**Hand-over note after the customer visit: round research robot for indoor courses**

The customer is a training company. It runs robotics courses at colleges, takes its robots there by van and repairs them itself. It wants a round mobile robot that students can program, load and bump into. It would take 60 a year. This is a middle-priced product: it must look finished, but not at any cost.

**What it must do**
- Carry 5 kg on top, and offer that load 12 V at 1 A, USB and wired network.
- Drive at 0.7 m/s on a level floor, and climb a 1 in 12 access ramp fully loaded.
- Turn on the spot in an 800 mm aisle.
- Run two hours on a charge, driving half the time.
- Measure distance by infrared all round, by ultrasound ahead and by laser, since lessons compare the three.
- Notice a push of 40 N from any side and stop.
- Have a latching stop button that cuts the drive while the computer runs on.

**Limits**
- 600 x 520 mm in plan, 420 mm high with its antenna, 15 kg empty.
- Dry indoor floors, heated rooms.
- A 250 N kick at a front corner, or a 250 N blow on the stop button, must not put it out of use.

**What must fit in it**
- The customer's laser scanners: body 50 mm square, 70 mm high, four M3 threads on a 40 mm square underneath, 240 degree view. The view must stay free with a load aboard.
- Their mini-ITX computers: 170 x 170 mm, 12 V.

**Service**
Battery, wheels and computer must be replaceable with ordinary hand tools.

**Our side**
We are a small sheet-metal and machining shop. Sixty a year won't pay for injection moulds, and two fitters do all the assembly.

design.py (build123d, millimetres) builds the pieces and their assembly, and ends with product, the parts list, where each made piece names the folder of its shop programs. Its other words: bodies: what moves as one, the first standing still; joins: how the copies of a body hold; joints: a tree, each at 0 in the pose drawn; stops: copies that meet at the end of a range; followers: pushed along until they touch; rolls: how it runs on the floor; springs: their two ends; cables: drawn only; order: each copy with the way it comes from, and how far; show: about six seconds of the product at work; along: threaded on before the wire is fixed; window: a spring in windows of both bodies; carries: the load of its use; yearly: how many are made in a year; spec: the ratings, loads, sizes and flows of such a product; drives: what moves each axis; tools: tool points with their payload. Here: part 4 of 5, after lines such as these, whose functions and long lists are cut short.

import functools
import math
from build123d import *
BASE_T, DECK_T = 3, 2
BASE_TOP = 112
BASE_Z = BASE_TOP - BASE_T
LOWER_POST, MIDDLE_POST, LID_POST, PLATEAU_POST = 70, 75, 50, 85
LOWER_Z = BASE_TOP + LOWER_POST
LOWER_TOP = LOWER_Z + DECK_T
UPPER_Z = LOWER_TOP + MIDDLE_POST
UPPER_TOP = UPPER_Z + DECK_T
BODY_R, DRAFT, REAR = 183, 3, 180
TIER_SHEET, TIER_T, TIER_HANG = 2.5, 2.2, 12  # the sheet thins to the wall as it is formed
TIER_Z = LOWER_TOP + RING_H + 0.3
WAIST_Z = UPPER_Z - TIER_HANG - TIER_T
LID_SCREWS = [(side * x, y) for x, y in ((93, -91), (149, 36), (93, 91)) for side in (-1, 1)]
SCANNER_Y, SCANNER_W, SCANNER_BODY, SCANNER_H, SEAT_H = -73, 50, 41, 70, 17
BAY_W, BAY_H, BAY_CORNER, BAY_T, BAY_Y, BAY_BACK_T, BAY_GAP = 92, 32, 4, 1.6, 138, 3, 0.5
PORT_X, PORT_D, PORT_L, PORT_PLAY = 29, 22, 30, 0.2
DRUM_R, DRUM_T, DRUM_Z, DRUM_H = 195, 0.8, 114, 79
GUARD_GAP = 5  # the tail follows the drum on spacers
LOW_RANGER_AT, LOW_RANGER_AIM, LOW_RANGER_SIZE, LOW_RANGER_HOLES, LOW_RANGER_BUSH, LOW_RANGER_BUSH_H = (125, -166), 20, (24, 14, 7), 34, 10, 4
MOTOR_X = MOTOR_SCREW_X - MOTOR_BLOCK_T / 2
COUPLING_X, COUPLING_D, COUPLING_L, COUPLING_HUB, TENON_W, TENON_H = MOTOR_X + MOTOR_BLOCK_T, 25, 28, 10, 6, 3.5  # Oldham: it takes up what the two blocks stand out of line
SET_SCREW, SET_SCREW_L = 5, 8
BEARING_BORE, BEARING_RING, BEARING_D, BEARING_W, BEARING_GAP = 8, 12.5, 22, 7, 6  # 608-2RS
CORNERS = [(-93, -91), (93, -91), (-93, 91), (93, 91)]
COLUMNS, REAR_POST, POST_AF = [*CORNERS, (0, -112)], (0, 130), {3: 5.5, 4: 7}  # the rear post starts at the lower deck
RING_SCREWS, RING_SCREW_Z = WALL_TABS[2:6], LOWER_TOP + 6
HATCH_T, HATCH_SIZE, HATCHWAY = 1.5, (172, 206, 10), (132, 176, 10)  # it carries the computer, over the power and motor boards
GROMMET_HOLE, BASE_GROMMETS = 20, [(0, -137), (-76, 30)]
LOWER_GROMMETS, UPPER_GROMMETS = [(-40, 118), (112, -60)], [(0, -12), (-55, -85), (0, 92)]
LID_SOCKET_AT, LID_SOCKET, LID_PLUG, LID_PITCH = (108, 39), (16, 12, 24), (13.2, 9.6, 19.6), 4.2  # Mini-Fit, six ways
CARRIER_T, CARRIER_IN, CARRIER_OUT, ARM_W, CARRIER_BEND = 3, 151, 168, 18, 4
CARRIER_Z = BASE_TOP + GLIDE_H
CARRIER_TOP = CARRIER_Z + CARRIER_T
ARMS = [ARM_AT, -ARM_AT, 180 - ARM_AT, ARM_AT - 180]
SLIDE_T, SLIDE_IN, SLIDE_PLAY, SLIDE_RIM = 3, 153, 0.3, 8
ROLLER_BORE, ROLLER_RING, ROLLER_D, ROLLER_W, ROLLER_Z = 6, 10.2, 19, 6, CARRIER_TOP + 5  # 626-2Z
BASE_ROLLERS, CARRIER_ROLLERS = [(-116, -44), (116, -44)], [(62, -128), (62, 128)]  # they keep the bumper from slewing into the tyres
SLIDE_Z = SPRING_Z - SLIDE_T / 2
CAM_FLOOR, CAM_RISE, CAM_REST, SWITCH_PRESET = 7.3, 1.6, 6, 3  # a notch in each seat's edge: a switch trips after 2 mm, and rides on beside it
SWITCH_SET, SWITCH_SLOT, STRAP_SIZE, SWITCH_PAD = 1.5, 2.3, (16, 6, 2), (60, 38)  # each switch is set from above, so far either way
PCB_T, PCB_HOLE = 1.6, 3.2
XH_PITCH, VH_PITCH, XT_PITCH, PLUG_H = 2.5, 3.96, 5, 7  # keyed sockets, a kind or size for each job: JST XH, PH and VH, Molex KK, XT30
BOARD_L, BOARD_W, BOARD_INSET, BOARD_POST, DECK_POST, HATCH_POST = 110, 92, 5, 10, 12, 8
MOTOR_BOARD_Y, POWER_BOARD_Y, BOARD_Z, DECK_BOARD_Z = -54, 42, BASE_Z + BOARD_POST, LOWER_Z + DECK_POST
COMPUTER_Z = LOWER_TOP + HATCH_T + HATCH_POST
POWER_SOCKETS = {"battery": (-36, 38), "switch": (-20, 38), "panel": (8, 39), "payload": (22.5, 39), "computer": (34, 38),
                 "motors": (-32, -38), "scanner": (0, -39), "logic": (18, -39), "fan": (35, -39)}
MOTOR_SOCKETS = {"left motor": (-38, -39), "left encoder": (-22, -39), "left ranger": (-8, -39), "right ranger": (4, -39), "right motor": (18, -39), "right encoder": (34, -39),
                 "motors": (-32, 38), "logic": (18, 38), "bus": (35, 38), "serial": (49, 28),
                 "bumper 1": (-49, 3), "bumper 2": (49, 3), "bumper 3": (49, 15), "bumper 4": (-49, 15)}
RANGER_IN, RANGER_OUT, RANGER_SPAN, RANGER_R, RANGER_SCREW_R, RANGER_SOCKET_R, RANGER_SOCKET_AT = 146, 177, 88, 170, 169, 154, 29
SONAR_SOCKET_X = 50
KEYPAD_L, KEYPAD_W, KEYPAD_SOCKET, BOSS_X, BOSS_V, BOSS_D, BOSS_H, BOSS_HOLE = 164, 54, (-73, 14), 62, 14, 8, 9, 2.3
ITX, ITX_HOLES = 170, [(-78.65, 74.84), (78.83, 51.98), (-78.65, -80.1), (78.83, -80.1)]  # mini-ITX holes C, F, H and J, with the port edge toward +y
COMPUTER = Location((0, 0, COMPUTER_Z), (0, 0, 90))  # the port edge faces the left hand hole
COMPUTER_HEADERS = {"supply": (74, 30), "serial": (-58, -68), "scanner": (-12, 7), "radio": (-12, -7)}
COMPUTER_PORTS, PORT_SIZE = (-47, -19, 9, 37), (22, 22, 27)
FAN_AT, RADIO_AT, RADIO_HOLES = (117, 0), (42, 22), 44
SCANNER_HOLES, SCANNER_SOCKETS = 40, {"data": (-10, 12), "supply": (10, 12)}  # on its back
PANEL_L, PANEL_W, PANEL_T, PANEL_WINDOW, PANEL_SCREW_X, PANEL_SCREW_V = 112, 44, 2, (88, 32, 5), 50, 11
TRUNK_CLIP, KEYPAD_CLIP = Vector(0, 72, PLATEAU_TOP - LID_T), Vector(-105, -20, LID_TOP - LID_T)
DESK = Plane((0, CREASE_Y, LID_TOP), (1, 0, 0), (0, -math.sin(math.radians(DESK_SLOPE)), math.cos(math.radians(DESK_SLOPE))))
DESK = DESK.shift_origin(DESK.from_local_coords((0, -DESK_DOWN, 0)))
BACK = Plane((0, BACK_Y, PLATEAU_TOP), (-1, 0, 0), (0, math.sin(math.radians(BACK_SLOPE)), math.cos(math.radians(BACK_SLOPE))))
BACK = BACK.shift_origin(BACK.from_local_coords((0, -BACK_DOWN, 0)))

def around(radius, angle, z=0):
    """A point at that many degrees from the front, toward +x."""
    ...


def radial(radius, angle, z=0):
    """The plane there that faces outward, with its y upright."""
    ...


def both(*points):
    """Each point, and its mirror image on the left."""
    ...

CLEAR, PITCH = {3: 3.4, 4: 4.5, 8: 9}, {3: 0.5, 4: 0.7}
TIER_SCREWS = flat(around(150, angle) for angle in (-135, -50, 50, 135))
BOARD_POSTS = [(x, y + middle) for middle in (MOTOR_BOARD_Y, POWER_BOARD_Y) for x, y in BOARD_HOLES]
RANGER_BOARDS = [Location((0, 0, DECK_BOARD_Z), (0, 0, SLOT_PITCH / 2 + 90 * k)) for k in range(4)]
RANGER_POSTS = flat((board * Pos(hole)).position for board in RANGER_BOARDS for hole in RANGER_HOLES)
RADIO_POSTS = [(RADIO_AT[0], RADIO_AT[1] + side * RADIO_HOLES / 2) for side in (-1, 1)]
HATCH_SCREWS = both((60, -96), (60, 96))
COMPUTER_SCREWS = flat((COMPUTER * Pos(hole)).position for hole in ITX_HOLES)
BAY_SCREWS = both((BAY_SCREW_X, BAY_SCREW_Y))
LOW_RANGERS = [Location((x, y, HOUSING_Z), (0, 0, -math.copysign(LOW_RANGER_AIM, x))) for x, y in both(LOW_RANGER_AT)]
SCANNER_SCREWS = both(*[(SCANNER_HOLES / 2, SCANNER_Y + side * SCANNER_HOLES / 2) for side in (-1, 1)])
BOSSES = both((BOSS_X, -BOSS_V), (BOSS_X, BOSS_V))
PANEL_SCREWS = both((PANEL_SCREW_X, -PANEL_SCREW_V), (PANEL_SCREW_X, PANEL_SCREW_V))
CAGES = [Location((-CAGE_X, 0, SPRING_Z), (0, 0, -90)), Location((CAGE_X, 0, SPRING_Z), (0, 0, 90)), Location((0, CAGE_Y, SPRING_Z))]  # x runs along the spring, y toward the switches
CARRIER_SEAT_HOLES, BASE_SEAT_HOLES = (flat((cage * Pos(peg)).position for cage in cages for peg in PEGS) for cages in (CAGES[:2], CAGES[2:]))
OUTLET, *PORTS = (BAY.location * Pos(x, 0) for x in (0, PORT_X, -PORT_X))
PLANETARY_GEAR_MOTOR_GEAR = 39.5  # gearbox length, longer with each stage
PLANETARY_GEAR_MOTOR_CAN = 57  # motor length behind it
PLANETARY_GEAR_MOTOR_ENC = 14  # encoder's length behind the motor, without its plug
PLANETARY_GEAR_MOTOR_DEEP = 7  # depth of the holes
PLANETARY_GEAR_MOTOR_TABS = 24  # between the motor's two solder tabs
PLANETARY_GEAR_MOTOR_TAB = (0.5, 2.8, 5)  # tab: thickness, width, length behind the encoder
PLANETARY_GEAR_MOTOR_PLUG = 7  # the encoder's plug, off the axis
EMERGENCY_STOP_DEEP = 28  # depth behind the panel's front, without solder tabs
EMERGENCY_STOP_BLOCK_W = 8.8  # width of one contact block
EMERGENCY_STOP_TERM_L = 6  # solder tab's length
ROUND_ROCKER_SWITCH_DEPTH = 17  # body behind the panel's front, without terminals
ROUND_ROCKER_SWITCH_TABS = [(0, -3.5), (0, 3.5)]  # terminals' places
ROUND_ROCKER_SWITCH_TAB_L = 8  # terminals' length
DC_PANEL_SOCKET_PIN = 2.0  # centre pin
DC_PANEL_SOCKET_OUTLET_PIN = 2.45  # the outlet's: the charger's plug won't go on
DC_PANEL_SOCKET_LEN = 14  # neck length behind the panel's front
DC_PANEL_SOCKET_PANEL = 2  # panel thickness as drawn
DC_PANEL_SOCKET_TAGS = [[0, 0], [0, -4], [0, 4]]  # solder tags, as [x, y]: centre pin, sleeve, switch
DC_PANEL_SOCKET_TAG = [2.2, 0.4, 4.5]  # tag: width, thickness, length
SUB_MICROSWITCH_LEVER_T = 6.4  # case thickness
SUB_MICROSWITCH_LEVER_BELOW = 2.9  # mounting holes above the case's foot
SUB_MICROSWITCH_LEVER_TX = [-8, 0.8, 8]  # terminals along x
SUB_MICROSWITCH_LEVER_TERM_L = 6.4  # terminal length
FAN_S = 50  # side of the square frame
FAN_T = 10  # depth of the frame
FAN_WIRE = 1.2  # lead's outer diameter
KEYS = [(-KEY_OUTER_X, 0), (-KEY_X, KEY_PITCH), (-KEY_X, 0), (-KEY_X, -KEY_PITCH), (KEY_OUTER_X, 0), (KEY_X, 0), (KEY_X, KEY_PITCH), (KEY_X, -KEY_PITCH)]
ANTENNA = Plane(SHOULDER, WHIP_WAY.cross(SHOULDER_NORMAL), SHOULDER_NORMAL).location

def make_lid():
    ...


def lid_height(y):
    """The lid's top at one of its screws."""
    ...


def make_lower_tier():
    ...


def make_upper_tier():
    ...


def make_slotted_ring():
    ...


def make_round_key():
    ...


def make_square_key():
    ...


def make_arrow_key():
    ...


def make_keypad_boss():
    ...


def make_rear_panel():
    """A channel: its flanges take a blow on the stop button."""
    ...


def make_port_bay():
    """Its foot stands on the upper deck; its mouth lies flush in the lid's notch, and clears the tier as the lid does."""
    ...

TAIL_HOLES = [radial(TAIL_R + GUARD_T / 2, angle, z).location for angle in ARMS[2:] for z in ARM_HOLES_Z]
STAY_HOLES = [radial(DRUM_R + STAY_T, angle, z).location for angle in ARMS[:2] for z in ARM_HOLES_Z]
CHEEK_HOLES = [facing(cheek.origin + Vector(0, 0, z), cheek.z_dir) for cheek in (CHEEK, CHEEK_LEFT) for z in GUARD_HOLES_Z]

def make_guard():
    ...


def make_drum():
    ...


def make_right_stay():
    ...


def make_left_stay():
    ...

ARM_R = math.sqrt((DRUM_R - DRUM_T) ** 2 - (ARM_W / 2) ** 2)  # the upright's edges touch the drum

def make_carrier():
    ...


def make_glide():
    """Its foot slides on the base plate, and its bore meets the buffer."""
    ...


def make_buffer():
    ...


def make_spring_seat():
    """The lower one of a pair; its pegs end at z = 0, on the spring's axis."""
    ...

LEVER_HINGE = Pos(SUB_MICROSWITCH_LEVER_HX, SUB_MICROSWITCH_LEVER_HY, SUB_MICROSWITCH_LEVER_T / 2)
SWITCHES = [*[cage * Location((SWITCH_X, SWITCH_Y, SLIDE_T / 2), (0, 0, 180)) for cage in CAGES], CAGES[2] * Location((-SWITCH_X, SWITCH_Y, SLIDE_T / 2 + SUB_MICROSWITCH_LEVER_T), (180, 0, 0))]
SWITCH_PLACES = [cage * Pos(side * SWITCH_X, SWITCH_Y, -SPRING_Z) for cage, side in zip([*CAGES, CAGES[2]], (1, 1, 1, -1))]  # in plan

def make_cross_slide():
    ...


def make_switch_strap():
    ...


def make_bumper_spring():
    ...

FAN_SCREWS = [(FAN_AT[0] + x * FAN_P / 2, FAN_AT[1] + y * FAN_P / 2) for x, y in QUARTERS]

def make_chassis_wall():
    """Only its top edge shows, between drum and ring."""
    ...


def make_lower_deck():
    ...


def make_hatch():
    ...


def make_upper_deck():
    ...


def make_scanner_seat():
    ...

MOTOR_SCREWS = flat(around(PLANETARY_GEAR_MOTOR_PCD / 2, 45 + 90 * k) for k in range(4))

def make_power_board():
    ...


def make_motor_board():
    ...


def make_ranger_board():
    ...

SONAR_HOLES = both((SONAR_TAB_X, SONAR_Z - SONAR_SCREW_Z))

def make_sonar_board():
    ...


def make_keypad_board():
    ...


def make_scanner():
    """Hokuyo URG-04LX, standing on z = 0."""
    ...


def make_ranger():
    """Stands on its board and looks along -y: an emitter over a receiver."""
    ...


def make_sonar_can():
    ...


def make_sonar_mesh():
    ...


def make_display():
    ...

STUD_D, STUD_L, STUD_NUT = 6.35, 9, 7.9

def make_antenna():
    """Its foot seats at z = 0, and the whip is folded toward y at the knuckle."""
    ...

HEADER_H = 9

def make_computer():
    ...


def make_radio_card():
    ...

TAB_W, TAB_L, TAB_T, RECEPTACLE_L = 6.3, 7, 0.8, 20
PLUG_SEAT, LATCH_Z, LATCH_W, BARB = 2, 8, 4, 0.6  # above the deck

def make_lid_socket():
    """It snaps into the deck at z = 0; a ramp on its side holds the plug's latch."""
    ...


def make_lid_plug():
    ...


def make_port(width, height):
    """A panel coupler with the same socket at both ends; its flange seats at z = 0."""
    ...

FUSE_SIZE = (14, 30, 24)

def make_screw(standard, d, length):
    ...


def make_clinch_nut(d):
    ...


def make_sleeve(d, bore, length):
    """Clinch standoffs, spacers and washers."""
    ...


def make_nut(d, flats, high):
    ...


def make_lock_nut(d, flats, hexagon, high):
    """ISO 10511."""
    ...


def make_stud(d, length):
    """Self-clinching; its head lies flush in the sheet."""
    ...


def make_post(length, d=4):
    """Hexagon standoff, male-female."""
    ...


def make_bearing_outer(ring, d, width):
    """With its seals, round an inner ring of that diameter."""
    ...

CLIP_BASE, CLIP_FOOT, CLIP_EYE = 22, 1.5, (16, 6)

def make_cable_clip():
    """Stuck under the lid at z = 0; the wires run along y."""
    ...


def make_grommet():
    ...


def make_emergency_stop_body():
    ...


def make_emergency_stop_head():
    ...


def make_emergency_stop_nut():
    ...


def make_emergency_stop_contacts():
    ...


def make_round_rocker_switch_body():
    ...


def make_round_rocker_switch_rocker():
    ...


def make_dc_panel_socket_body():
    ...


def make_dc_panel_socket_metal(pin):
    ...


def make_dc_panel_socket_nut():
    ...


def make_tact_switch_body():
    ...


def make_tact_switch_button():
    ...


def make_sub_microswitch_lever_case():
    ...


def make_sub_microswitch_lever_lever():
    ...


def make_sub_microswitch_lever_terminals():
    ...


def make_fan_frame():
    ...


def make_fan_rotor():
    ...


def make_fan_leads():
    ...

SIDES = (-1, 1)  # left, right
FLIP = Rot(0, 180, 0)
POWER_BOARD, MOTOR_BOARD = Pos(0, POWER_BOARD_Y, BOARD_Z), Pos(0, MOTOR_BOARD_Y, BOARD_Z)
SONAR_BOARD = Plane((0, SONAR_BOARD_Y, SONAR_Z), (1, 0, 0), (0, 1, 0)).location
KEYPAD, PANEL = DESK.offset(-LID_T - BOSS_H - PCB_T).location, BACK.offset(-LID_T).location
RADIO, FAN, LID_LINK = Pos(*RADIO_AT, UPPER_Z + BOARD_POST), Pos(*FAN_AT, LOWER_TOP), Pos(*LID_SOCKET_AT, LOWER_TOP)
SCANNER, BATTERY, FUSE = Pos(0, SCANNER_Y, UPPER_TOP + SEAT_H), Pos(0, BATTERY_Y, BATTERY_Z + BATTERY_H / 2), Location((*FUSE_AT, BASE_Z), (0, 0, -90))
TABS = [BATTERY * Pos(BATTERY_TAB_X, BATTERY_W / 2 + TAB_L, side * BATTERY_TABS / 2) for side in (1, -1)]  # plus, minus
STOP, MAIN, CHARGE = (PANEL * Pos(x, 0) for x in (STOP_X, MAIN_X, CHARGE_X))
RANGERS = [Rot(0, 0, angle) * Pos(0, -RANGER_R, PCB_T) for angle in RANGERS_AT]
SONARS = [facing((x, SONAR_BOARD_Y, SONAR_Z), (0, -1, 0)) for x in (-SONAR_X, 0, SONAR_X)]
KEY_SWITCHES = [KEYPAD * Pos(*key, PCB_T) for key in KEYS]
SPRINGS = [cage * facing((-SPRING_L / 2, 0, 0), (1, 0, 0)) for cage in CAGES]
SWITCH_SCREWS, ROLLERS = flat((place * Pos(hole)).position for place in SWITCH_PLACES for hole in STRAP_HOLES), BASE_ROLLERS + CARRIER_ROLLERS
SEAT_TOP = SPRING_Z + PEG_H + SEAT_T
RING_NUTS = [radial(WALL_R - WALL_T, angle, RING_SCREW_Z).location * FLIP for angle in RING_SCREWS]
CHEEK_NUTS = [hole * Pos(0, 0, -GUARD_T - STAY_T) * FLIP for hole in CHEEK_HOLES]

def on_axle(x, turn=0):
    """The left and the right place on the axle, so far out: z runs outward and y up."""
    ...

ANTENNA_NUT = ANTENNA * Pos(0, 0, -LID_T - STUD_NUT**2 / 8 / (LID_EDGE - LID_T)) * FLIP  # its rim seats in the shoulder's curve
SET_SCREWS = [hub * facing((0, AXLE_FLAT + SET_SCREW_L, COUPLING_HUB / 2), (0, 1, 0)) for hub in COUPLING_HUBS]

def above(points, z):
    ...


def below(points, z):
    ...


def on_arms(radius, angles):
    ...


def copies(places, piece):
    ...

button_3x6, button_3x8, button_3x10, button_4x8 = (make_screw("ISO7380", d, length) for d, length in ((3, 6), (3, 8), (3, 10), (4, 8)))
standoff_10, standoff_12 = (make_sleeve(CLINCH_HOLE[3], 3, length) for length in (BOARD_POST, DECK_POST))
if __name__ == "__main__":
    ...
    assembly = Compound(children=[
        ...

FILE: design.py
        *copies(above(CORNERS, BASE_TOP), make_glide()),  # Glide
        *copies(above(CORNERS, BASE_TOP), make_buffer()),  # Buffer
        Location() * make_carrier(),  # Carrier-1
        *copies([place * FLIP for place in on_arms(ARM_R - CARRIER_T, ARMS)], make_clinch_nut(3)),  # Arm nut

        *copies(above(BASE_ROLLERS, BASE_Z), make_stud(ROLLER_BORE, 30)),  # Base stud
        *copies(above(CARRIER_ROLLERS, CARRIER_Z), make_stud(ROLLER_BORE, 20)),  # Carrier stud
        *copies(above(BASE_ROLLERS, BASE_TOP), make_sleeve(10, 6.4, ROLLER_Z - BASE_TOP)),  # Long roller spacer
        *copies(above(CARRIER_ROLLERS, CARRIER_TOP), make_sleeve(10, 6.4, ROLLER_Z - CARRIER_TOP)),  # Short roller spacer
        *copies(above(ROLLERS, ROLLER_Z), make_sleeve(ROLLER_RING, ROLLER_BORE, ROLLER_W)),  # Roller inner ring
        *copies(above(ROLLERS, ROLLER_Z), make_bearing_outer(ROLLER_RING, ROLLER_D, ROLLER_W)),  # Roller outer ring
        *copies(above(ROLLERS, ROLLER_Z + ROLLER_W), make_nut(ROLLER_BORE, 10, 3)),  # Roller nut
        Location() * make_cross_slide(),  # Cross slide-1
        *copies(SPRINGS, make_bumper_spring()),  # Bumper spring
        *copies([*CAGES, *[cage * FLIP for cage in CAGES]], make_spring_seat()),  # Spring seat
        *copies(below(CARRIER_SEAT_HOLES, CARRIER_Z) + below(BASE_SEAT_HOLES, BASE_Z), make_clinch_nut(4)),  # Seat nut
        *copies(above(CARRIER_SEAT_HOLES, SEAT_TOP), make_screw("ISO7380", 4, 20)),  # Seat screw
        *copies(above(BASE_SEAT_HOLES, BASE_TOP), make_sleeve(8, 4.3, CARRIER_TOP - BASE_TOP)),  # Seat spacer
        *copies(above(BASE_SEAT_HOLES, SEAT_TOP), make_screw("ISO7380", 4, 30)),  # Long seat screw
        *copies(SWITCHES, make_sub_microswitch_lever_case()),  # Bumper switch
        *copies([switch * LEVER_HINGE * Rot(0, 0, -SWITCH_PRESET) * LEVER_HINGE.inverse() for switch in SWITCHES], make_sub_microswitch_lever_lever()),  # Bumper switch lever
        *copies(SWITCHES, make_sub_microswitch_lever_terminals()),  # Bumper switch terminals
        *copies([place * Pos(0, 0, SLIDE_Z - STRAP_SIZE[2]) for place in SWITCH_PLACES], make_switch_strap()),  # Switch strap
        *copies(above(SWITCH_SCREWS, SLIDE_Z + SLIDE_T + SUB_MICROSWITCH_LEVER_T), make_screw("ISO4762", 2, 12)),  # Switch screw
        Location() * make_drum(),  # Drum-1
        Location() * make_left_stay(),  # Left stay-1
        Location() * make_right_stay(),  # Right stay-1
        *copies(STAY_HOLES, make_screw("ISO10642", 3, 10)),  # Stay screw
        Location() * make_guard(),  # Guard-1
        *copies(CHEEK_HOLES, make_screw("ISO10642", 3, 10)),  # Cheek screw
        *copies(CHEEK_NUTS, make_lock_nut(3, 5.5, 2.4, 4)),  # Cheek nut
        *copies(on_arms(DRUM_R, ARMS[2:]), make_sleeve(6, 3.2, GUARD_GAP)),  # Tail spacer
        *copies(TAIL_HOLES, make_screw("ISO7380", 3, 14)),  # Tail screw

        POWER_BOARD * make_power_board(),  # Power board-1
        MOTOR_BOARD * make_motor_board(),  # Motor board-1
        *copies(above(BOARD_POSTS, BOARD_Z + PCB_T), button_3x6),  # Board screw
        *copies(above(COLUMNS, BASE_TOP), make_post(LOWER_POST)),  # Lower post
        Location() * make_chassis_wall(),  # Chassis wall-1
        *copies(RING_NUTS, make_clinch_nut(3)),  # Ring nut
        Location() * make_lower_deck(),  # Lower deck-1
        *copies(above(RANGER_POSTS, LOWER_Z), standoff_12),  # Deck standoff
        *copies(below(HATCH_SCREWS, LOWER_Z), make_clinch_nut(3)),  # Hatch nut
        Location() * make_hatch(),  # Hatch-1
        *copies(below(COMPUTER_SCREWS, LOWER_TOP), make_clinch_nut(3)),  # Computer nut
        *copies(above(COMPUTER_SCREWS, LOWER_TOP + HATCH_T), make_post(HATCH_POST, 3)),  # Hatch standoff
        *copies(above(HATCH_SCREWS, LOWER_TOP + HATCH_T), button_3x6),  # Hatch screw
        *copies(below(FAN_SCREWS, LOWER_Z), make_clinch_nut(4)),  # Fan nut
        *copies(above(LOWER_GROMMETS, LOWER_TOP) + above(UPPER_GROMMETS, UPPER_TOP), make_grommet()),  # Deck grommet
        *copies(below([REAR_POST], LOWER_Z), make_clinch_nut(4)),  # Rear post nut
        *copies(above([*COLUMNS, REAR_POST], LOWER_TOP), make_post(MIDDLE_POST)),  # Middle post
        LID_LINK * make_lid_socket(),  # Lid socket-1
        LID_LINK * make_lid_plug(),  # Lid plug-1
        FAN * make_fan_frame(),  # Fan frame-1
        FAN * make_fan_rotor(),  # Fan rotor-1
        FAN * make_fan_leads(),  # Fan leads-1
        *copies(above(FAN_SCREWS, LOWER_TOP + FAN_T), make_screw("ISO7380", 4, 16)),  # Fan screw
        COMPUTER * make_computer(),  # Computer-1
        *copies(RANGER_BOARDS, make_ranger_board()),  # Ranger board
        *copies([board * ranger for board in RANGER_BOARDS for ranger in RANGERS], make_ranger()),  # Infrared ranger
        *copies(above(RANGER_POSTS, DECK_BOARD_Z + PCB_T) + above(COMPUTER_SCREWS, COMPUTER_Z + PCB_T), button_3x6),  # Deck board screw
        Pos(0, 0, LOWER_TOP) * make_slotted_ring(),  # Slotted ring-1
        *copies([radial(BODY_R, angle, RING_SCREW_Z).location for angle in RING_SCREWS], button_3x8),  # Ring screw

        Location() * make_upper_deck(),  # Upper deck-1
        *copies(above(TIER_SCREWS, UPPER_TOP), make_clinch_nut(3)),  # Tier nut
        *copies(below(TIER_SCREWS, UPPER_Z), make_post(TIER_HANG, 3)),  # Tier standoff
        *copies(above(RADIO_POSTS, UPPER_Z), standoff_10),  # Radio standoff
        *copies(below(LID_SCREWS[2:4], UPPER_Z), make_clinch_nut(4)),  # Post nut
        *copies([SONAR_BOARD * Pos(*hole, PCB_T + DECK_T) for hole in SONAR_HOLES], make_clinch_nut(3)),  # Sonar nut
        SONAR_BOARD * make_sonar_board(),  # Sonar board-1
        *copies(SONARS, make_sonar_can()),  # Sonar can
        *copies(SONARS, make_sonar_mesh()),  # Sonar mesh
        *copies([SONAR_BOARD * Pos(hole) * FLIP for hole in SONAR_HOLES], button_3x6),  # Sonar screw
        Pos(0, 0, UPPER_TOP) * FLIP * make_upper_tier(),  # Upper tier-1
        Pos(0, 0, TIER_Z) * make_lower_tier(),  # Lower tier-1
        *copies(below(TIER_SCREWS, WAIST_Z - TIER_T), button_3x10),  # Tier screw
        Pos(0, SCANNER_Y, UPPER_TOP) * make_scanner_seat(),  # Scanner seat-1
        SCANNER * make_scanner(),  # Laser scanner-1
        *copies(below(SCANNER_SCREWS, UPPER_Z), make_screw("ISO4762", 3, 25)),  # Scanner screw
        RADIO * make_radio_card(),  # Radio card-1
        *copies(above(RADIO_POSTS, UPPER_Z + BOARD_POST + 1), button_3x6),  # Radio screw
        *copies(above([COLUMNS[-1], REAR_POST], UPPER_TOP), button_4x8),  # Column screw
        *copies(above(LID_SCREWS[:4], UPPER_TOP), make_post(LID_POST)),  # Lid post
        *copies(above(LID_SCREWS[4:], UPPER_TOP), make_post(PLATEAU_POST)),  # Plateau post
        *copies(below(BAY_SCREWS, UPPER_Z), make_clinch_nut(3)),  # Bay nut
        Location() * make_port_bay(),  # Port bay-1
        *copies(above(BAY_SCREWS, UPPER_TOP + BAY_CORNER), button_3x10),  # Bay screw
        OUTLET * make_dc_panel_socket_body(),  # Payload socket-1
        OUTLET * make_dc_panel_socket_metal(DC_PANEL_SOCKET_OUTLET_PIN),  # Payload socket contacts-1
        OUTLET * Pos(0, 0, DC_PANEL_SOCKET_PANEL - BAY_BACK_T) * make_dc_panel_socket_nut(),  # Payload socket nut-1
        PORTS[0] * make_port(12.5, 5.1),  # USB port-1
        PORTS[1] * make_port(11.9, 8.5),  # Network port-1
        *copies([port * Pos(0, 0, -BAY_BACK_T) * FLIP for port in PORTS], make_nut(PORT_D, 25, 4)),  # Port nut

        Location() * make_lid(),  # Lid-1
        *copies([Pos(TRUNK_CLIP), Pos(KEYPAD_CLIP)], make_cable_clip()),  # Cable clip
        *copies([KEYPAD * Pos(*boss, PCB_T) for boss in BOSSES], make_keypad_boss()),  # Keypad boss
        *copies([DESK.location * Pos(key) for key in KEYS[:5]], make_round_key()),  # Round key
        DESK.location * Pos(KEYS[5]) * make_square_key(),  # Square key-1
        *copies([DESK.location * Location(key, turn) for key, turn in zip(KEYS[6:], (0, 180))], make_arrow_key()),  # Arrow key
        KEYPAD * make_keypad_board(),  # Keypad board-1
        *copies(KEY_SWITCHES, make_tact_switch_body()),  # Key switch
        *copies(KEY_SWITCHES, make_tact_switch_button()),  # Key switch button
        KEYPAD * Pos(0, 0, PCB_T) * make_display(),  # Display-1
        *copies([KEYPAD * Pos(boss) * FLIP for boss in BOSSES], make_screw("TAPPING", 2.9, 9.5)),  # Keypad screw
        PANEL * make_rear_panel(),  # Rear panel-1
        *copies([PANEL * Pos(*hole, -PANEL_T) * FLIP for hole in PANEL_SCREWS], make_clinch_nut(3)),  # Panel nut
        *copies([BACK.location * Pos(hole) for hole in PANEL_SCREWS], button_3x8),  # Panel screw
        STOP * make_emergency_stop_body(),  # Stop button body-1
        STOP * make_emergency_stop_head(),  # Stop button head-1
        STOP * make_emergency_stop_nut(),  # Stop button nut-1
        STOP * make_emergency_stop_contacts(),  # Stop button contacts-1
        MAIN * make_round_rocker_switch_body(),  # Main switch-1
        MAIN * make_round_rocker_switch_rocker(),  # Main switch rocker-1
        CHARGE * make_dc_panel_socket_body(),  # Charging socket-1
        CHARGE * make_dc_panel_socket_metal(DC_PANEL_SOCKET_PIN),  # Charging socket contacts-1
        CHARGE * make_dc_panel_socket_nut(),  # Charging socket nut-1
        ANTENNA * make_antenna(),  # Antenna-1
        ANTENNA_NUT * make_nut(STUD_D, STUD_NUT, 1.8),  # Antenna nut-1
        *copies([Pos(x, y, lid_height(y)) for x, y in LID_SCREWS], make_screw("ISO10642", 4, 10)),  # Lid screw
    ])


# ---------------------------------------------------------------- Product

PLUS_Z, MINUS_Z, PLUS_X, MINUS_X, PLUS_Y, MINUS_Y = (0, 0, 1), (0, 0, -1), (1, 0, 0), (-1, 0, 0), (0, 1, 0), (0, -1, 0)
ALUMINIUM, STAINLESS, TURNING_STEEL = "aluminium 5052-H32", "stainless steel 304", "free-cutting steel 11SMnPb30"
WHITE, KEY_BLUE = "#eceef4 plastic", "#c9d6f2 plastic"
GEARMOTOR = "planetary gear motor 36 mm, 12 V, 51:1, 110 rpm, 1.5 N m at 2 A, 2.8 mm solder tabs, encoder on a plug of its own"
CASTOR_UNIT = "swivel castor, top plate 77 x 67, 75 x 25 rubber, 60 kg"
COUPLING_UNIT = "Oldham coupling 25 x 28, bores 8, acetal disc, 4 N m, 0.5 mm offset"
WHEEL_UNIT = "block-tread model-car wheel 150 x 61, glued, 17 mm hexagon"
STOP_UNIT = "emergency stop button 16 mm, 30 mm head, twist release, 2 NC"
MAIN_UNIT = "round rocker switch, hole 23, on-off, 16 A 250 V"
CHARGE_UNIT = "DC barrel socket, panel 5.5 x 2.1, M12, 24 V 1 A"
OUTLET_UNIT = "DC barrel socket, panel 5.5 x 2.5, M12, 24 V 5 A"
TACT_UNIT = "tactile switch 6 x 6 x 7, surface mount, 1.6 N"
LEVER_UNIT = "subminiature microswitch with lever, roller, 20 x 10, 5 A, solder"
FAN_UNIT = "axial fan 50 x 50 x 10, 12 V 1.2 W, 18 m3/h"
SONAR_UNIT = "ultrasonic transceiver 40 kHz, 16 x 12"


def xyz(vector):
    return [round(c, 3) for c in Vector(vector)]


def point(place, *local):
    return (place * Pos(*local)).position


def way(place, local=PLUS_Z):
    return point(place, *local) - place.position


def named(piece, numbers):
    """The names of a piece's copies: so many, or these."""
    return [f"{piece}-{k}" for k in (range(1, numbers + 1) if isinstance(numbers, int) else numbers)]


def made(name, material, finish):
    return {name: {"folder": name.lower().replace(" ", "_"), "material": material, "finish": finish}}


def bought(name, material, finish, grams, **more):
    return {"bought": name, "material": material, "finish": finish, "grams": grams, **more}


def standard(size, *names):
    return {name: {"bought": size, **({"finish": "stainless steel"} if size.startswith(("ISO7380", "ISO10642")) else {})} for name in names}


def thread(male, d, pitch, start, end):
    return {"male": male, "d": d, "pitch": pitch, "from": xyz(start), "to": xyz(end)}


def standoff(length, d=4, metal="brass"):
    grams = 0.866 * POST_AF[d] ** 2 * length * {"brass": 8.5, "aluminium": 2.8}[metal] / 1000
    return bought(f"male-female hexagon standoff M{d} x {length} + {2 * d}, {POST_AF[d]} across flats, {metal}", metal, "nickel" if metal == "brass" else "plain aluminium", round(grams, 1),
                  threads=[thread(True, d, PITCH[d], (0, 0, -1.5 * PITCH[d]), (0, 0, -2 * d)), thread(False, d, PITCH[d], (0, 0, length), (0, 0, length - 2 * d))])


def spacer(d, length, outside, grams):
    return bought(f"aluminium round spacer M{d} x {length}, plain, outside {outside}", "aluminium", "plain aluminium", grams)


def put(names, source=None, travel=30):
    return {"put": [names] if isinstance(names, str) else names, **({"from": xyz(source), "travel": travel} if source else {})}


def put_each(piece, places, travel=20):
    """Each copy along its own axis."""
    return [put(name, way(place), travel) for name, place in zip(named(piece, len(places)), places)]


def aside(name, steps, source, travel):
    """Built on the bench, then put in."""
    return [{"group": name, "steps": steps}, put("@" + name, source, travel)]


def drive_steps(k):
    out, inward = (SIDES[k - 1], 0, 0), (-SIDES[k - 1], 0, 0)
    bearings = [put([f"Bearing outer ring-{n}", f"Bearing inner ring-{n}"], out, 30) for n in (k, k + 2)]
    stub_axle = [put(f"Bearing block-{k}"), bearings[0], put(f"Bearing spacer-{k}", out), put(f"Axle sleeve-{k}", out), bearings[1], put(f"Bore circlip-{k}", out), put(f"Axle-{k}", out, 60),
                 put(f"Shaft circlip-{k}", inward), put(f"Hub-{k}", out), put(f"Hub pin-{k}", PLUS_Z)]
    motor = [put(f"Motor block-{k}"), put([f"Gearhead-{k}", f"Motor-{k}", f"Gearhead shaft-{k}"], inward), put(named("Motor screw", range(4 * k - 3, 4 * k + 1)), out),
             put([f"Coupling-{k}", f"Coupling disc-{k}", f"Coupling-{k + 2}"], out), put(f"Set screw-{k}", way(SET_SCREWS[k - 1])), *aside(f"stub axle {k}", stub_axle, out, 30), put(f"Set screw-{k + 2}", PLUS_Z)]
    return aside(f"drive {k}", motor, out, 180)  # into the housing's open end


def roller_steps(spacers, numbers):
    return [put(named(spacers, 2), PLUS_Z), *[put([f"Roller outer ring-{k}", f"Roller inner ring-{k}"], PLUS_Z) for k in numbers], put(named("Roller nut", numbers), PLUS_Z)]


def switch(k):
    return [f"Bumper switch-{k}", f"Bumper switch lever-{k}", f"Bumper switch terminals-{k}"]


def wheel_steps(k):
    out = (SIDES[k - 1], 0, 0)
    return [put([f"Rim-{k}", f"Tyre-{k}", f"Tyre foam-{k}"], out, 70), put(f"Wheel nut-{k}", out)]


KEY_NAMES = [*named("Round key", 5), "Square key-1", *named("Arrow key", 2)]
INTO_DESK, INTO_BACK = -DESK.z_dir, -BACK.z_dir
PLATE_STEPS = [put("Base plate-1"), put(named("Plate nut", 8), PLUS_Z), put(named("Column nut", 5) + named("Seat nut", (5, 6)), MINUS_Z), put(named("Plate standoff", 8) + named("Base stud", 2), MINUS_Z, 40),
               put(named("Cable bush", 2), PLUS_Z), *roller_steps("Long roller spacer", (1, 2))]
SLIDE_STEPS = [put("Cross slide-1"), *[put(switch(k), PLUS_Z) for k in (1, 2, 3, 4)], put(named("Switch strap", 4), MINUS_Z), put(named("Switch screw", 8), PLUS_Z)]
FLOAT_STEPS = [
    put("Carrier-1"), *put_each("Arm nut", [place * FLIP for place in on_arms(ARM_R, ARMS)]), put(named("Seat nut", 4) + named("Carrier stud", 2) + named("Glide", 4), MINUS_Z),
    *roller_steps("Short roller spacer", (3, 4)), put(named("Spring seat", 2), PLUS_Z), *aside("slide", SLIDE_STEPS, PLUS_Z, 70),
    put(named("Bumper spring", 2), PLUS_Z), put(named("Spring seat", (4, 5)), PLUS_Z), put(named("Seat screw", 4), PLUS_Z)]
LOWER_DECK_STEPS = [put("Lower deck-1"), put(named("Deck standoff", 8), MINUS_Z), put(named("Fan nut", 4) + named("Hatch nut", 4) + named("Rear post nut", 1), MINUS_Z), put(named("Deck grommet", 2), PLUS_Z),
                    put("Lid socket-1", PLUS_Z)]
HATCH_STEPS = [put("Hatch-1"), put(named("Computer nut", 4), MINUS_Z), put(named("Hatch standoff", 4), PLUS_Z), put("Computer-1", PLUS_Z), put(named("Deck board screw", range(9, 13)), PLUS_Z)]
UPPER_DECK_STEPS = [
    put("Upper deck-1"), put(named("Tier nut", 4), PLUS_Z), put(named("Tier standoff", 4) + named("Radio standoff", 2), MINUS_Z), put(named("Post nut", 2) + named("Bay nut", 2), MINUS_Z), put(named("Sonar nut", 2), PLUS_Y, 10),
    put(named("Deck grommet", (3, 4, 5)), PLUS_Z), put("Scanner seat-1", PLUS_Z), put("Laser scanner-1", PLUS_Z), put(named("Scanner screw", 4), MINUS_Z),
    put("Radio card-1", PLUS_Z), put(named("Radio screw", 2), PLUS_Z),
    *aside("sonar", [put("Sonar board-1"), *[put([f"Sonar can-{k}", f"Sonar mesh-{k}"], MINUS_Y) for k in (1, 2, 3)]], MINUS_Y, 40), put(named("Sonar screw", 2), MINUS_Y),
    put("Upper tier-1", MINUS_Z, 40), put("Lower tier-1", MINUS_Z, 40), put(named("Tier screw", 4), MINUS_Z)]
KEYPAD_STEPS = [put("Keypad board-1"), *[put([f"Key switch-{k}", f"Key switch button-{k}"], DESK.z_dir) for k in range(1, 9)], put("Display-1", DESK.z_dir)]
PANEL_STEPS = [
    put("Rear panel-1"), put(named("Panel nut", 4), INTO_BACK), put(["Stop button body-1", "Stop button head-1"], BACK.z_dir), put("Stop button nut-1", INTO_BACK), put("Stop button contacts-1", INTO_BACK),
    put(["Main switch-1", "Main switch rocker-1"], BACK.z_dir), put(["Charging socket-1", "Charging socket contacts-1"], BACK.z_dir), put("Charging socket nut-1", INTO_BACK)]
LID_STEPS = [
    put("Lid-1"), put(named("Cable clip", 2), MINUS_Z), put(named("Keypad boss", 4), INTO_DESK, 15), *[put(key, INTO_DESK, 15) for key in KEY_NAMES], *aside("keypad", KEYPAD_STEPS, INTO_DESK, 40), put(named("Keypad screw", 4), INTO_DESK),
    *aside("panel", PANEL_STEPS, INTO_BACK, 40), put(named("Panel screw", 4), BACK.z_dir), put("Antenna-1", way(ANTENNA)), put("Antenna nut-1", way(ANTENNA_NUT))]
BAY_STEPS = [
    put("Port bay-1"), put(["USB port-1", "Network port-1"], PLUS_Y, 80), put(named("Port nut", 2), MINUS_Y),
    put(["Payload socket-1", "Payload socket contacts-1"], PLUS_Y, 70), put("Payload socket nut-1", MINUS_Y)]
ORDER = [
    put("Axle housing-1"), put(named("Low ranger nut", 4), PLUS_Z), put(named("Low ranger", 2), MINUS_Z), put(named("Low ranger screw", 4), MINUS_Z),
    *aside("base", PLATE_STEPS, PLUS_Z, 30), put(named("Lug screw", 2), MINUS_Z),
    *drive_steps(1), *drive_steps(2), put(named("Cover screw", 2), PLUS_Z), put(named("Housing screw", 6), MINUS_Y), put(named("Housing screw", range(7, 13)), PLUS_Y),
    put(named("Castor screw", 4), PLUS_Z), put(named("Castor spacer", 4), MINUS_Z), put(["Castor plate-1", "Castor fork-1", "Castor wheel-1"], MINUS_Z), put(named("Castor nut", 4), MINUS_Z, 12),
    put("Fuse holder-1", MINUS_Z), put("Fuse screw-1", MINUS_Z), put("Battery pad-1", MINUS_Z),
    put(named("Seat spacer", 2), PLUS_Z), put("Spring seat-3", PLUS_Z), *aside("float", FLOAT_STEPS, PLUS_Z, 40), put("Bumper spring-3", PLUS_Z), put("Spring seat-6", PLUS_Z), put(named("Long seat screw", 2), PLUS_Z, 40),
    put(["Power board-1", "Motor board-1"], PLUS_Z), put(named("Board screw", 8), PLUS_Z), put(named("Lower post", 5), PLUS_Z), put(named("Buffer", 4), PLUS_Z, 80),
    *aside("wall", [put("Chassis wall-1"), *put_each("Ring nut", RING_NUTS)], PLUS_Z, 90),
    *aside("lower deck", LOWER_DECK_STEPS, PLUS_Z, 30), put(named("Middle post", 6), PLUS_Z), put(["Fan frame-1", "Fan rotor-1", "Fan leads-1"], PLUS_Z), put(named("Fan screw", 4), PLUS_Z),
    *[step for k in (1, 2, 3, 4) for step in aside(f"rangers {k}", [put(f"Ranger board-{k}"), put(named("Infrared ranger", range(4 * k - 3, 4 * k + 1)), PLUS_Z)], PLUS_Z, 80)],
    put(named("Deck board screw", 8), PLUS_Z), put("Slotted ring-1", PLUS_Z, 90), *put_each("Ring screw", [radial(BODY_R, angle).location for angle in RING_SCREWS]),
    *aside("computer", HATCH_STEPS, PLUS_Z, 80), put(named("Hatch screw", 4), PLUS_Z),
    *aside("upper deck", UPPER_DECK_STEPS, PLUS_Z, 50), put(named("Column screw", 2), PLUS_Z), put(named("Lid post", 4) + named("Plateau post", 2), PLUS_Z),
    *aside("bay", BAY_STEPS, PLUS_Z, 40), put(named("Bay screw", 2), PLUS_Z),
    *wheel_steps(1), *wheel_steps(2), put("Drum-1", PLUS_Z, 250), put(["Left stay-1", "Right stay-1"], PLUS_Z, 120), *put_each("Stay screw", STAY_HOLES),
    put("Guard-1", PLUS_Z, 320), *put_each("Cheek screw", CHEEK_HOLES), *put_each("Cheek nut", CHEEK_NUTS, 6),
    put(named("Tail spacer", (1, 3)), PLUS_Z, 70), put(named("Tail spacer", (2, 4)), PLUS_Z, 40), *put_each("Tail screw", TAIL_HOLES),
    put("Lid plug-1", PLUS_Z, 90), *aside("lid", LID_STEPS, PLUS_Z, 110), put(named("Lid screw", 6), PLUS_Z),
    put("Battery-1", MINUS_Z, 80), put("Battery tray-1", MINUS_Z, 80), put(named("Tray screw", 4), MINUS_Z),
    put(named("Battery receptacle", 2), PLUS_Y, 8), put("Terminal cover-1", MINUS_Z, 80), put(named("Terminal cover screw", 2), MINUS_Z)]


def lead(d, colour, *stations, starts_on="chassis"):
    """A cable through (point, direction) pairs."""
    return {"d": d, "finish": colour + " plastic", "through": [["chassis" if k else starts_on, xyz(at), xyz(Vector(to).normalized())] for k, (at, to) in enumerate(stations)]}


def twin(d, colours, starts, way_out, stations, ends, way_in, apart, **more):
    """Two wires side by side, each from its own terminal to its own."""
    return [lead(d, colour, (start, way_out), *[(Vector(at) + Vector(apart) * side * 0.55 * d, to) for at, to in stations], (end, way_in), **more) for side, colour, start, end in zip(SIDES, colours, starts, ends)]


def power(socket, pin=0):
    return point(POWER_BOARD * Pos(pin, 0), *POWER_SOCKETS[socket], PCB_T + PLUG_H)


def control(socket, pin=0):
    return point(MOTOR_BOARD * Pos(0, pin), *MOTOR_SOCKETS[socket], PCB_T + PLUG_H)


def header(socket):
    return point(COMPUTER, *COMPUTER_HEADERS[socket], PCB_T + HEADER_H)


def ring_socket(board, side):
    return point(RANGER_BOARDS[board], *around(RANGER_SOCKET_R, side * RANGER_SOCKET_AT, PCB_T + PLUG_H))


def hop(d, colour, start, end, rise):
    """Up from one socket, across, and down into the next."""
    across, up = (end - start).normalized(), Vector(0, 0, rise)
    return lead(d, colour, (start, PLUS_Z), (start + across * rise + up, across), (end - across * rise + up, across), (end, MINUS_Z))


def axle_leads(side, name):
    """From the motor board down through the front bush: a pair to the motor's tabs, the encoder's lead, and the low ranger's along the housing's floor."""
    cap = on_axle(MOTOR_X - PLANETARY_GEAR_MOTOR_GEAR - PLANETARY_GEAR_MOTOR_CAN - PLANETARY_GEAR_MOTOR_ENC)[side > 0]
    tabs, out = [point(cap, -pole * PLANETARY_GEAR_MOTOR_TABS / 2, 0, -PLANETARY_GEAR_MOTOR_TAB[2]) for pole in SIDES], (side, 0, 0)

    def down(socket, across, along, top):
        start, bush = control(f"{name} {socket}"), Vector(BASE_GROMMETS[0]) + Vector(side * across, along)
        return [(((start.X + bush.X) / 2 + side * 4, (start.Y + bush.Y) / 2, top), (bush.X - start.X, bush.Y - start.Y, 0)), *[((bush.X, bush.Y, z), MINUS_Z) for z in (126, 104)]]

    return [*twin(2.2, ("red", "black"), [control(f"{name} motor") + Vector(pole * VH_PITCH, 0) for pole in SIDES], PLUS_Z, down("motor", 5.5, 2.5, 153), tabs, out, (0.6, -side * 0.8, 0)),
            lead(3.5, "grey", (control(f"{name} encoder"), PLUS_Z), *down("encoder", 5, -2.5, 162), (point(cap, 0, PLANETARY_GEAR_MOTOR_PLUG, -2), out)),
            lead(2, "blue", (control(f"{name} ranger"), PLUS_Z), *down("ranger", 1.5, 0, 146), ((side * 12, -160, 64), (side * 0.6, -0.7, -0.6)), ((side * 45, -172, 55), out), ((side * 114, -168, 57), out),
                 (point(LOW_RANGERS[side > 0], 0, 0, LOW_RANGER_BUSH_H), MINUS_Z))]


def bumper_leads(k):
    """They arch from the cross slide to the motor board, with slack for its travel."""
    place, x = SWITCHES[k - 1], math.copysign(1, SWITCHES[k - 1].position.X)
    tabs = [point(place, SUB_MICROSWITCH_LEVER_TX[tab], -SUB_MICROSWITCH_LEVER_BELOW - SUB_MICROSWITCH_LEVER_TERM_L, SUB_MICROSWITCH_LEVER_T / 2) for tab in (0, 2)]
    stations = [((x * 84, -22, 158), (-x * 0.5, -1, 0.3)), ((x * 62, -51, 152), (-x, -0.3, -0.6))] if k < 3 else [
        ((x * 18, 160, 160), (x * 0.4, -0.5, 1)), ((x * 50, 130, 166), (x * 0.5, -1, -0.2)), ((x * 64, 60, 142), MINUS_Y), ((x * 58, -24, 143), (-x * 0.5, -1, 0))]
    return twin(1.2, ("yellow", "black"), tabs, way(place, MINUS_Y), stations, [control(f"bumper {k}", side * XH_PITCH / 2) for side in SIDES], MINUS_Z, PLUS_Z, starts_on="cross slide")


IN_CLIP = Vector(0, 0, -CLIP_FOOT - CLIP_EYE[1] / 2)
LID_LOOP = [((92, 50, 281), (-1, 0.7, 0.5)), ((40, 86, 296), (-1, 0.3, 0.1)), ((-32, 86, 297), (-1, -0.4, 0)), ((-60, 44, 298), MINUS_Y), ((-38, 8, 305), (1, -0.2, 0.4)), ((-9, 26, 320), (0.4, 0.8, 0.6)),
            *[(TRUNK_CLIP + IN_CLIP + Vector(0, side * 6), PLUS_Y) for side in SIDES]]


def lid_pin(column, row, z):
    return point(LID_LINK, (column - 1) * LID_PITCH, (row - 0.5) * LID_PITCH, z)


def lid_leads(d, colours, pins, lanes, place, tags):
    """From the lid's plug up through the hand hole, round a loop that lets the lid be lifted 200 mm, and side by side through the clip."""
    wires = []
    for colour, pin, lane, tag in zip(colours, pins, lanes, tags):
        start, end = lid_pin(*pin, PLUG_SEAT + LID_PLUG[2]), point(place, *tag)
        loop = [(Vector(at) + Vector(to).cross(Vector(PLUS_Z)).normalized() * lane, to) for at, to in LID_LOOP]
        wires.append(lead(d, colour, (start, PLUS_Z), ((start.X, start.Y, UPPER_Z - 6), PLUS_Z), *loop, (((lane + end.X) / 2, 100, 323), (end.X - lane, 30, -45)), (end, way(place))))
    return wires

def port_lead(d, colour, port, coupler):
    """From one of the computer's ports up through the hand hole, and over the deck to the back of a coupler."""
    start, end = point(COMPUTER, port, ITX / 2, PCB_T + PORT_SIZE[2] / 2), point(coupler, 0, 0, -PORT_L)
    return lead(d, colour, (start, MINUS_X), ((-120, port, 238), PLUS_Z), ((-90, port, 267), PLUS_X), ((end.X - 35, port + 8, 268), (1, 0.3, 0)), ((end.X, end.Y - 24, end.Z), PLUS_Y), (end, PLUS_Y))


PLUS_TAB, MINUS_TAB = (point(tab, 0, RECEPTACLE_L + 0.5 - TAB_L, 0) for tab in TABS)
FUSE_IN, FUSE_OUT = (point(FUSE, 0, side * FUSE_SIZE[1] / 2, -FUSE_SIZE[2] / 2) for side in SIDES)
BARREL_TAGS = [(*tag, -DC_PANEL_SOCKET_LEN - DC_PANEL_SOCKET_TAG[2]) for tag in DC_PANEL_SOCKET_TAGS[:2]]
SCANNER_DATA, SCANNER_SUPPLY = (point(SCANNER, x, SCANNER_W / 2 + 2, z) for x, z in SCANNER_SOCKETS.values())
SONAR_SOCKETS = [point(SONAR_BOARD, side * SONAR_SOCKET_X, 0, PCB_T + PLUG_H) for side in SIDES]
RADIO_BUS, RADIO_AERIAL = (point(RADIO, side * 10, side * RADIO_HOLES / 2, 5) for side in SIDES)
CABLES = [
    # Below the base plate the battery's leads lie wholly inside the terminal cover, and go on once the battery is in its tray. The plus lead is 26 long up to the fuse, too short to reach the minus tab.
    lead(3, "red", (PLUS_TAB, PLUS_Y), (FUSE_IN, PLUS_X)),
    lead(3, "red", (FUSE_OUT, PLUS_X), ((-2, 32, 86), MINUS_Z), ((-13, 32, 75), MINUS_X), ((-52, 34, 77), MINUS_X), ((-74, 34, 102), PLUS_Z), ((-74, 34, 126), PLUS_Z), ((-58, 58, 147), (1, 1.3, 0)),
         (power("battery", -XT_PITCH / 2), MINUS_Z)),
    lead(3, "black", (MINUS_TAB, PLUS_Y), ((-68, 33, 66), (-0.4, 0, 1)), ((-78, 28, 102), PLUS_Z), ((-78, 28, 130), PLUS_Z), ((-56, 54, 155), (1, 1.1, 0)), (power("battery", XT_PITCH / 2), MINUS_Z)),
    *[hop(2.5, colour, power("motors", side * VH_PITCH / 2), power("motors", side * VH_PITCH / 2) + control("motors") - power("motors"), 14) for side, colour in zip(SIDES, ("red", "black"))],
    hop(3, "grey", power("logic"), control("logic"), 14),
    *axle_leads(-1, "left"), *axle_leads(1, "right"),
    *[wire for k in (1, 2, 3, 4) for wire in bumper_leads(k)],
    *twin(FAN_WIRE, ("red", "black"), [point(FAN, side * FAN_WIRE / 2, -FAN_S / 2 - 12, FAN_WIRE / 2) for side in SIDES], MINUS_Y,
          [((116, -49, 192), MINUS_Y), ((115, -57, 184), MINUS_Z), ((105, -35, 164), (-0.5, 1, -0.1)), ((52, -4, 150), (-1, 0.5, -0.3))], [power("fan", pin) for pin in (0, -XH_PITCH)], MINUS_Z, PLUS_X),
    lead(3, "grey", (control("serial"), PLUS_Z), ((78, -46, 154), (1, -0.4, 0.2)), ((108, -59, 179), PLUS_Z), ((108, -59, 204), PLUS_Z), ((88, -58, 224), MINUS_X), (header("serial"), MINUS_Z)),
    lead(3, "blue", (control("bus"), PLUS_Z), ((74, -50, 160), (1, -0.6, 0.1)), ((113, -64, 179), PLUS_Z), ((113, -64, 202), PLUS_Z), ((130, -55, 221), (1, 0.5, 0)), (ring_socket(1, -1), MINUS_Z)),
    *[hop(3, "blue", ring_socket(k, 1), ring_socket((k + 1) % 4, -1), 11) for k in (1, 2, 3)],
    lead(3, "blue", (ring_socket(0, 1), PLUS_Z), ((88, -106, 226), (-0.8, 0.5, 0.6)), ((66, -103, 239), (-1, 0, 0.3)), (SONAR_SOCKETS[1], MINUS_Y)),
    # The keypad's lead lies in a loop over the upper deck, so that the lid can be lifted 200 mm.
    lead(4, "blue", (SONAR_SOCKETS[0], PLUS_Y), ((-53, -100, 243), PLUS_Y), ((*UPPER_GROMMETS[1], UPPER_Z - 1), PLUS_Z), ((-58, -62, 279), (-0.2, 1, 0)), ((-82, 54, 281), PLUS_Y), ((-103, 76, 287), (-1, 0, 0.3)),
         ((-122, 52, 298), (0, -1, 0.2)), *[(KEYPAD_CLIP + IN_CLIP - Vector(0, side * 6), MINUS_Y) for side in SIDES], ((-86, -60, 288), (0.6, -1, -0.8)), ((-73, -95, 272), MINUS_Y), (point(KEYPAD, *KEYPAD_SOCKET, -PLUG_H), DESK.z_dir)),
    *twin(2, ("black", "yellow"), [power("computer", side * VH_PITCH) for side in SIDES], PLUS_Z, [((10, 94, 158), (-1, 0.5, 0.1)), ((-40, 117, 180), PLUS_Z), ((-40, 117, 205), PLUS_Z), ((-35, 96, 226), (0.2, -1, 0))],
          [header("supply") + Vector(side * 2, 0) for side in SIDES], MINUS_Z, PLUS_X),
    *twin(1.5, ("yellow", "black"), [power("payload", side * XH_PITCH / 2) for side in SIDES], PLUS_Z,
          [((4, 104, 152), (-1, 0.6, 0.2)), ((-38, 122, 179), PLUS_Z), ((-38, 122, 208), PLUS_Z), ((*UPPER_GROMMETS[2], UPPER_Z - 3), PLUS_Z)], [point(OUTLET, *tag) for tag in BARREL_TAGS], PLUS_Y, PLUS_X),
    *twin(2.5, ("red", "red"), [power("switch", side * XT_PITCH / 2) for side in SIDES], PLUS_Z, [((0, 66, 156), (1, -0.4, 0)), ((80, 39, 148), PLUS_X)], [lid_pin(2, row, -LID_SOCKET[2] / 2) for row in (0, 1)], PLUS_Z, PLUS_Y),
    lead(5, "grey", (power("panel"), PLUS_Z), ((32, 68, 150), (1, -0.5, 0)), ((82, 46, 152), (1, -0.3, 0)), (lid_pin(0.5, 0.5, -LID_SOCKET[2] / 2), PLUS_Z)),
    *lid_leads(2.5, ("red", "red"), [(2, 0), (2, 1)], (-1.4, 1.4), MAIN, [(*tab, -ROUND_ROCKER_SWITCH_DEPTH - ROUND_ROCKER_SWITCH_TAB_L) for tab in ROUND_ROCKER_SWITCH_TABS]),
    *lid_leads(1.5, ("orange", "orange"), [(1, 1), (0, 1)], (3.5, 5.1), STOP, [(-EMERGENCY_STOP_BLOCK_W / 2, side * 6.7, -EMERGENCY_STOP_DEEP - EMERGENCY_STOP_TERM_L) for side in SIDES]),
    *lid_leads(1.5, ("red", "black"), [(0, 0), (1, 0)], (-5.1, -3.5), CHARGE, BARREL_TAGS),
    port_lead(4, "black", COMPUTER_PORTS[3], PORTS[0]), port_lead(4.5, "grey", COMPUTER_PORTS[2], PORTS[1]),
    lead(4, "black", (SCANNER_DATA, PLUS_Y), ((-3, -12, UPPER_TOP + 2), MINUS_Z), (header("scanner"), MINUS_Z)),
    lead(2.5, "red", (power("scanner"), PLUS_Z), ((24, -8, 156), (1, -0.4, 0.1)), ((92, -44, 164), (1, -0.6, 0.2)), ((112, -55, 181), PLUS_Z), ((112, -55, 204), PLUS_Z), ((102, -44, 260), (-0.3, 0.2, 1)),
         ((60, -20, 288), (-1, 0.2, 0)), ((26, -22, 290), (-1, -0.3, 0)), (SCANNER_SUPPLY, MINUS_Y)),
    lead(3, "black", (RADIO_BUS, PLUS_Z), ((18, -6, 286), (-1, -0.4, 0)), ((3.5, -12, UPPER_TOP + 8), MINUS_Z), (header("radio"), MINUS_Z)),
    lead(1.8, "black", (RADIO_AERIAL, PLUS_Z), ((56, 26, 296), (0.3, -1, 0.1)), ((92, -36, 300), PLUS_X), ((130, 12, 298), PLUS_Y), ((114, 80, 298), (-0.3, 1, 0)), ((100, 110, 310), (-0.1, 1, 0.8)),
         (point(ANTENNA, 0, 0, -STUD_L), way(ANTENNA))),
]

product = {
    "name": "Research robot",
    "yearly": 60,
    "pieces": {
        **made("Lid", "ABS", WHITE), **made("Upper tier", "ABS", WHITE), **made("Lower tier", "ABS", WHITE), **made("Slotted ring", "ABS", WHITE),
        **made("Round key", "resin", KEY_BLUE), **made("Square key", "resin", KEY_BLUE), **made("Arrow key", "resin", KEY_BLUE), **made("Keypad boss", "ABS", WHITE),
        **made("Guard", STAINLESS, "stainless steel"), **made("Left stay", STAINLESS, "stainless steel"), **made("Right stay", STAINLESS, "stainless steel"), **made("Switch strap", STAINLESS, "stainless steel"),
        **made("Drum", STAINLESS, "chrome"),  # mirror-polished stainless steel, not plated
        **made("Carrier", ALUMINIUM, "aluminium"), **made("Glide", "PTFE", "white plastic"), **made("Spring seat", "acetal (POM)", "black plastic"), **made("Bumper spring", STAINLESS, "stainless steel"),
        **made("Cross slide", "aluminium 6061-T6", "aluminium"), **made("Buffer", "rubber", "black rubber"),
        **made("Axle housing", ALUMINIUM, "white paint"), **made("Base plate", ALUMINIUM, "white paint"), **made("Chassis wall", ALUMINIUM, "aluminium"),
        **made("Lower deck", ALUMINIUM, "aluminium"), **made("Hatch", ALUMINIUM, "aluminium"), **made("Upper deck", ALUMINIUM, "aluminium"), **made("Rear panel", ALUMINIUM, "aluminium"),
        **made("Battery tray", ALUMINIUM, "aluminium"), **made("Battery pad", "foam", "black foam"), **made("Scanner seat", "acetal (POM)", "black plastic"),
        **made("Terminal cover", "PA12", WHITE), **made("Port bay", "PA12", WHITE),
        **made("Motor block", "aluminium 6061-T6", "aluminium"), **made("Bearing block", "aluminium 6061-T6", "aluminium"), **made("Bearing spacer", "aluminium 6061-T6", "aluminium"),
        **made("Axle", "steel C45", "steel"), **made("Axle sleeve", "aluminium 6061-T6", "aluminium"), **made("Hub", TURNING_STEEL, "blackened steel"),
        **made("Power board", "FR4", "green"), **made("Motor board", "FR4", "green"), **made("Ranger board", "FR4", "green"), **made("Sonar board", "FR4", "black"), **made("Keypad board", "FR4", "green"),

        "Gearhead": bought(GEARMOTOR, "steel and zinc", "steel", 182, threads=[thread(False, 3, 0.5, hole, (*hole, -PLANETARY_GEAR_MOTOR_DEEP)) for hole in MOTOR_SCREWS]),
        "Motor": bought(GEARMOTOR, "zinc steel", "grey zinc steel", 227),
        "Gearhead shaft": bought(GEARMOTOR, "steel C45", "steel", 11),
        "Coupling": bought(COUPLING_UNIT, "aluminium", "aluminium", 12.5, threads=[thread(False, SET_SCREW, 0.8, (0, BEARING_BORE / 2, COUPLING_HUB / 2), (0, COUPLING_D / 2, COUPLING_HUB / 2))]),
        "Coupling disc": bought(COUPLING_UNIT, "POM", "black plastic", 4),
        "Rim": bought(WHEEL_UNIT, "PA6", "white plastic", 70),
        "Tyre": bought(WHEEL_UNIT, "rubber", "black rubber", 105),
        "Tyre foam": bought(WHEEL_UNIT, "foam", "grey foam", 15),
        "Castor plate": bought(CASTOR_UNIT, "zinc steel", "zinc steel", 153),
        "Castor fork": bought(CASTOR_UNIT, "zinc steel", "zinc steel", 194),
        "Castor wheel": bought(CASTOR_UNIT, "rubber", "grey", 92),
        "Battery": bought("lithium iron phosphate battery 12.8 V 10 Ah, with protection board (10 A, 20 A for 10 s) and thermistor, 151 x 65 x 94, 6.3 mm tabs", "ABS", "dark grey plastic", 1300),
        "Battery receptacle": bought("insulated push-on receptacle 6.3 x 0.8, 15 A", "brass", "blue plastic", 0.9),
        "Lid socket": bought("Mini-Fit panel socket, 6 ways, keyed, 13 A contacts", "PA6", "white plastic", 4),
        "Lid plug": bought("Mini-Fit cable plug, 6 ways, keyed and latched, 13 A contacts", "PA6", "white plastic", 3),
        "USB port": bought("USB-A panel coupler for a 22 mm hole", "PA6", "black plastic", 14, threads=[thread(True, PORT_D, 1, (0, 0, -PORT_L), (0, 0, 0))]),
        "Network port": bought("RJ45 panel coupler for a 22 mm hole", "PA6", "black plastic", 14, threads=[thread(True, PORT_D, 1, (0, 0, -PORT_L), (0, 0, 0))]),
        "Port nut": bought("thin panel nut M22 x 1, hexagon 25, 4 thick, nylon", "PA6", "black plastic", 0.8, threads=[thread(False, PORT_D, 1, (0, 0, 0), (0, 0, 4))]),
        "Fuse holder": bought("blade fuse holder with mounting ear and 15 A fuse, 32 V", "PA6", "black plastic", 14),
        "Computer": bought("mini-ITX computer 12 V 15 W, with memory and flash disk", "FR4", "green", 340),
        "Radio card": bought("wireless network card 2.4 GHz, USB, 5 V 1 W", "FR4", "green", 10),
        "Laser scanner": bought("laser scanner URG-04LX, 240 degrees, 4 m, USB data, 5 V 2.5 W on its own plug", "PC", "black plastic", 160,
                                threads=[thread(False, 3, 0.5, (x, y), (x, y, 8)) for x, y in both((SCANNER_HOLES / 2, -SCANNER_HOLES / 2), (SCANNER_HOLES / 2, SCANNER_HOLES / 2))]),
        "Infrared ranger": bought("infrared distance sensor, analogue output, 5 V 0.15 W", "ABS", "black plastic", 3.5),
        "Low ranger": bought("infrared distance sensor with lead, 0.1 to 1.5 m, 60 readings a second, analogue output, 5 V 0.17 W", "ABS", "black plastic", 3),
        "Sonar can": bought(SONAR_UNIT, "aluminium", "aluminium", 2),
        "Sonar mesh": bought(SONAR_UNIT, "PA6", "black plastic", 0.2),
        "Display": bought("graphic LCD 128 x 64, I2C, 5 V 0.2 W", "glass", "#5c6f3c plastic", 30),
        "Antenna": bought("swivel whip antenna 2.4 GHz, panel mount 1/4-36, with U.FL lead", "TPE", "black plastic", 6, threads=[thread(True, STUD_D, 0.706, (0, 0, -STUD_L), (0, 0, 0))]),
        "Antenna nut": bought("thin panel nut 1/4-36, hexagon 7.9, 1.8 thick, brass", "brass", "nickel", 0.39, threads=[thread(False, STUD_D, 0.706, (0, 0, 0), (0, 0, 1.8))]),
        "Stop button body": bought(STOP_UNIT, "PA6", "black plastic", 5, threads=[thread(True, 16, 1, (0, 0, -9.5), (0, 0, -0.5))]),
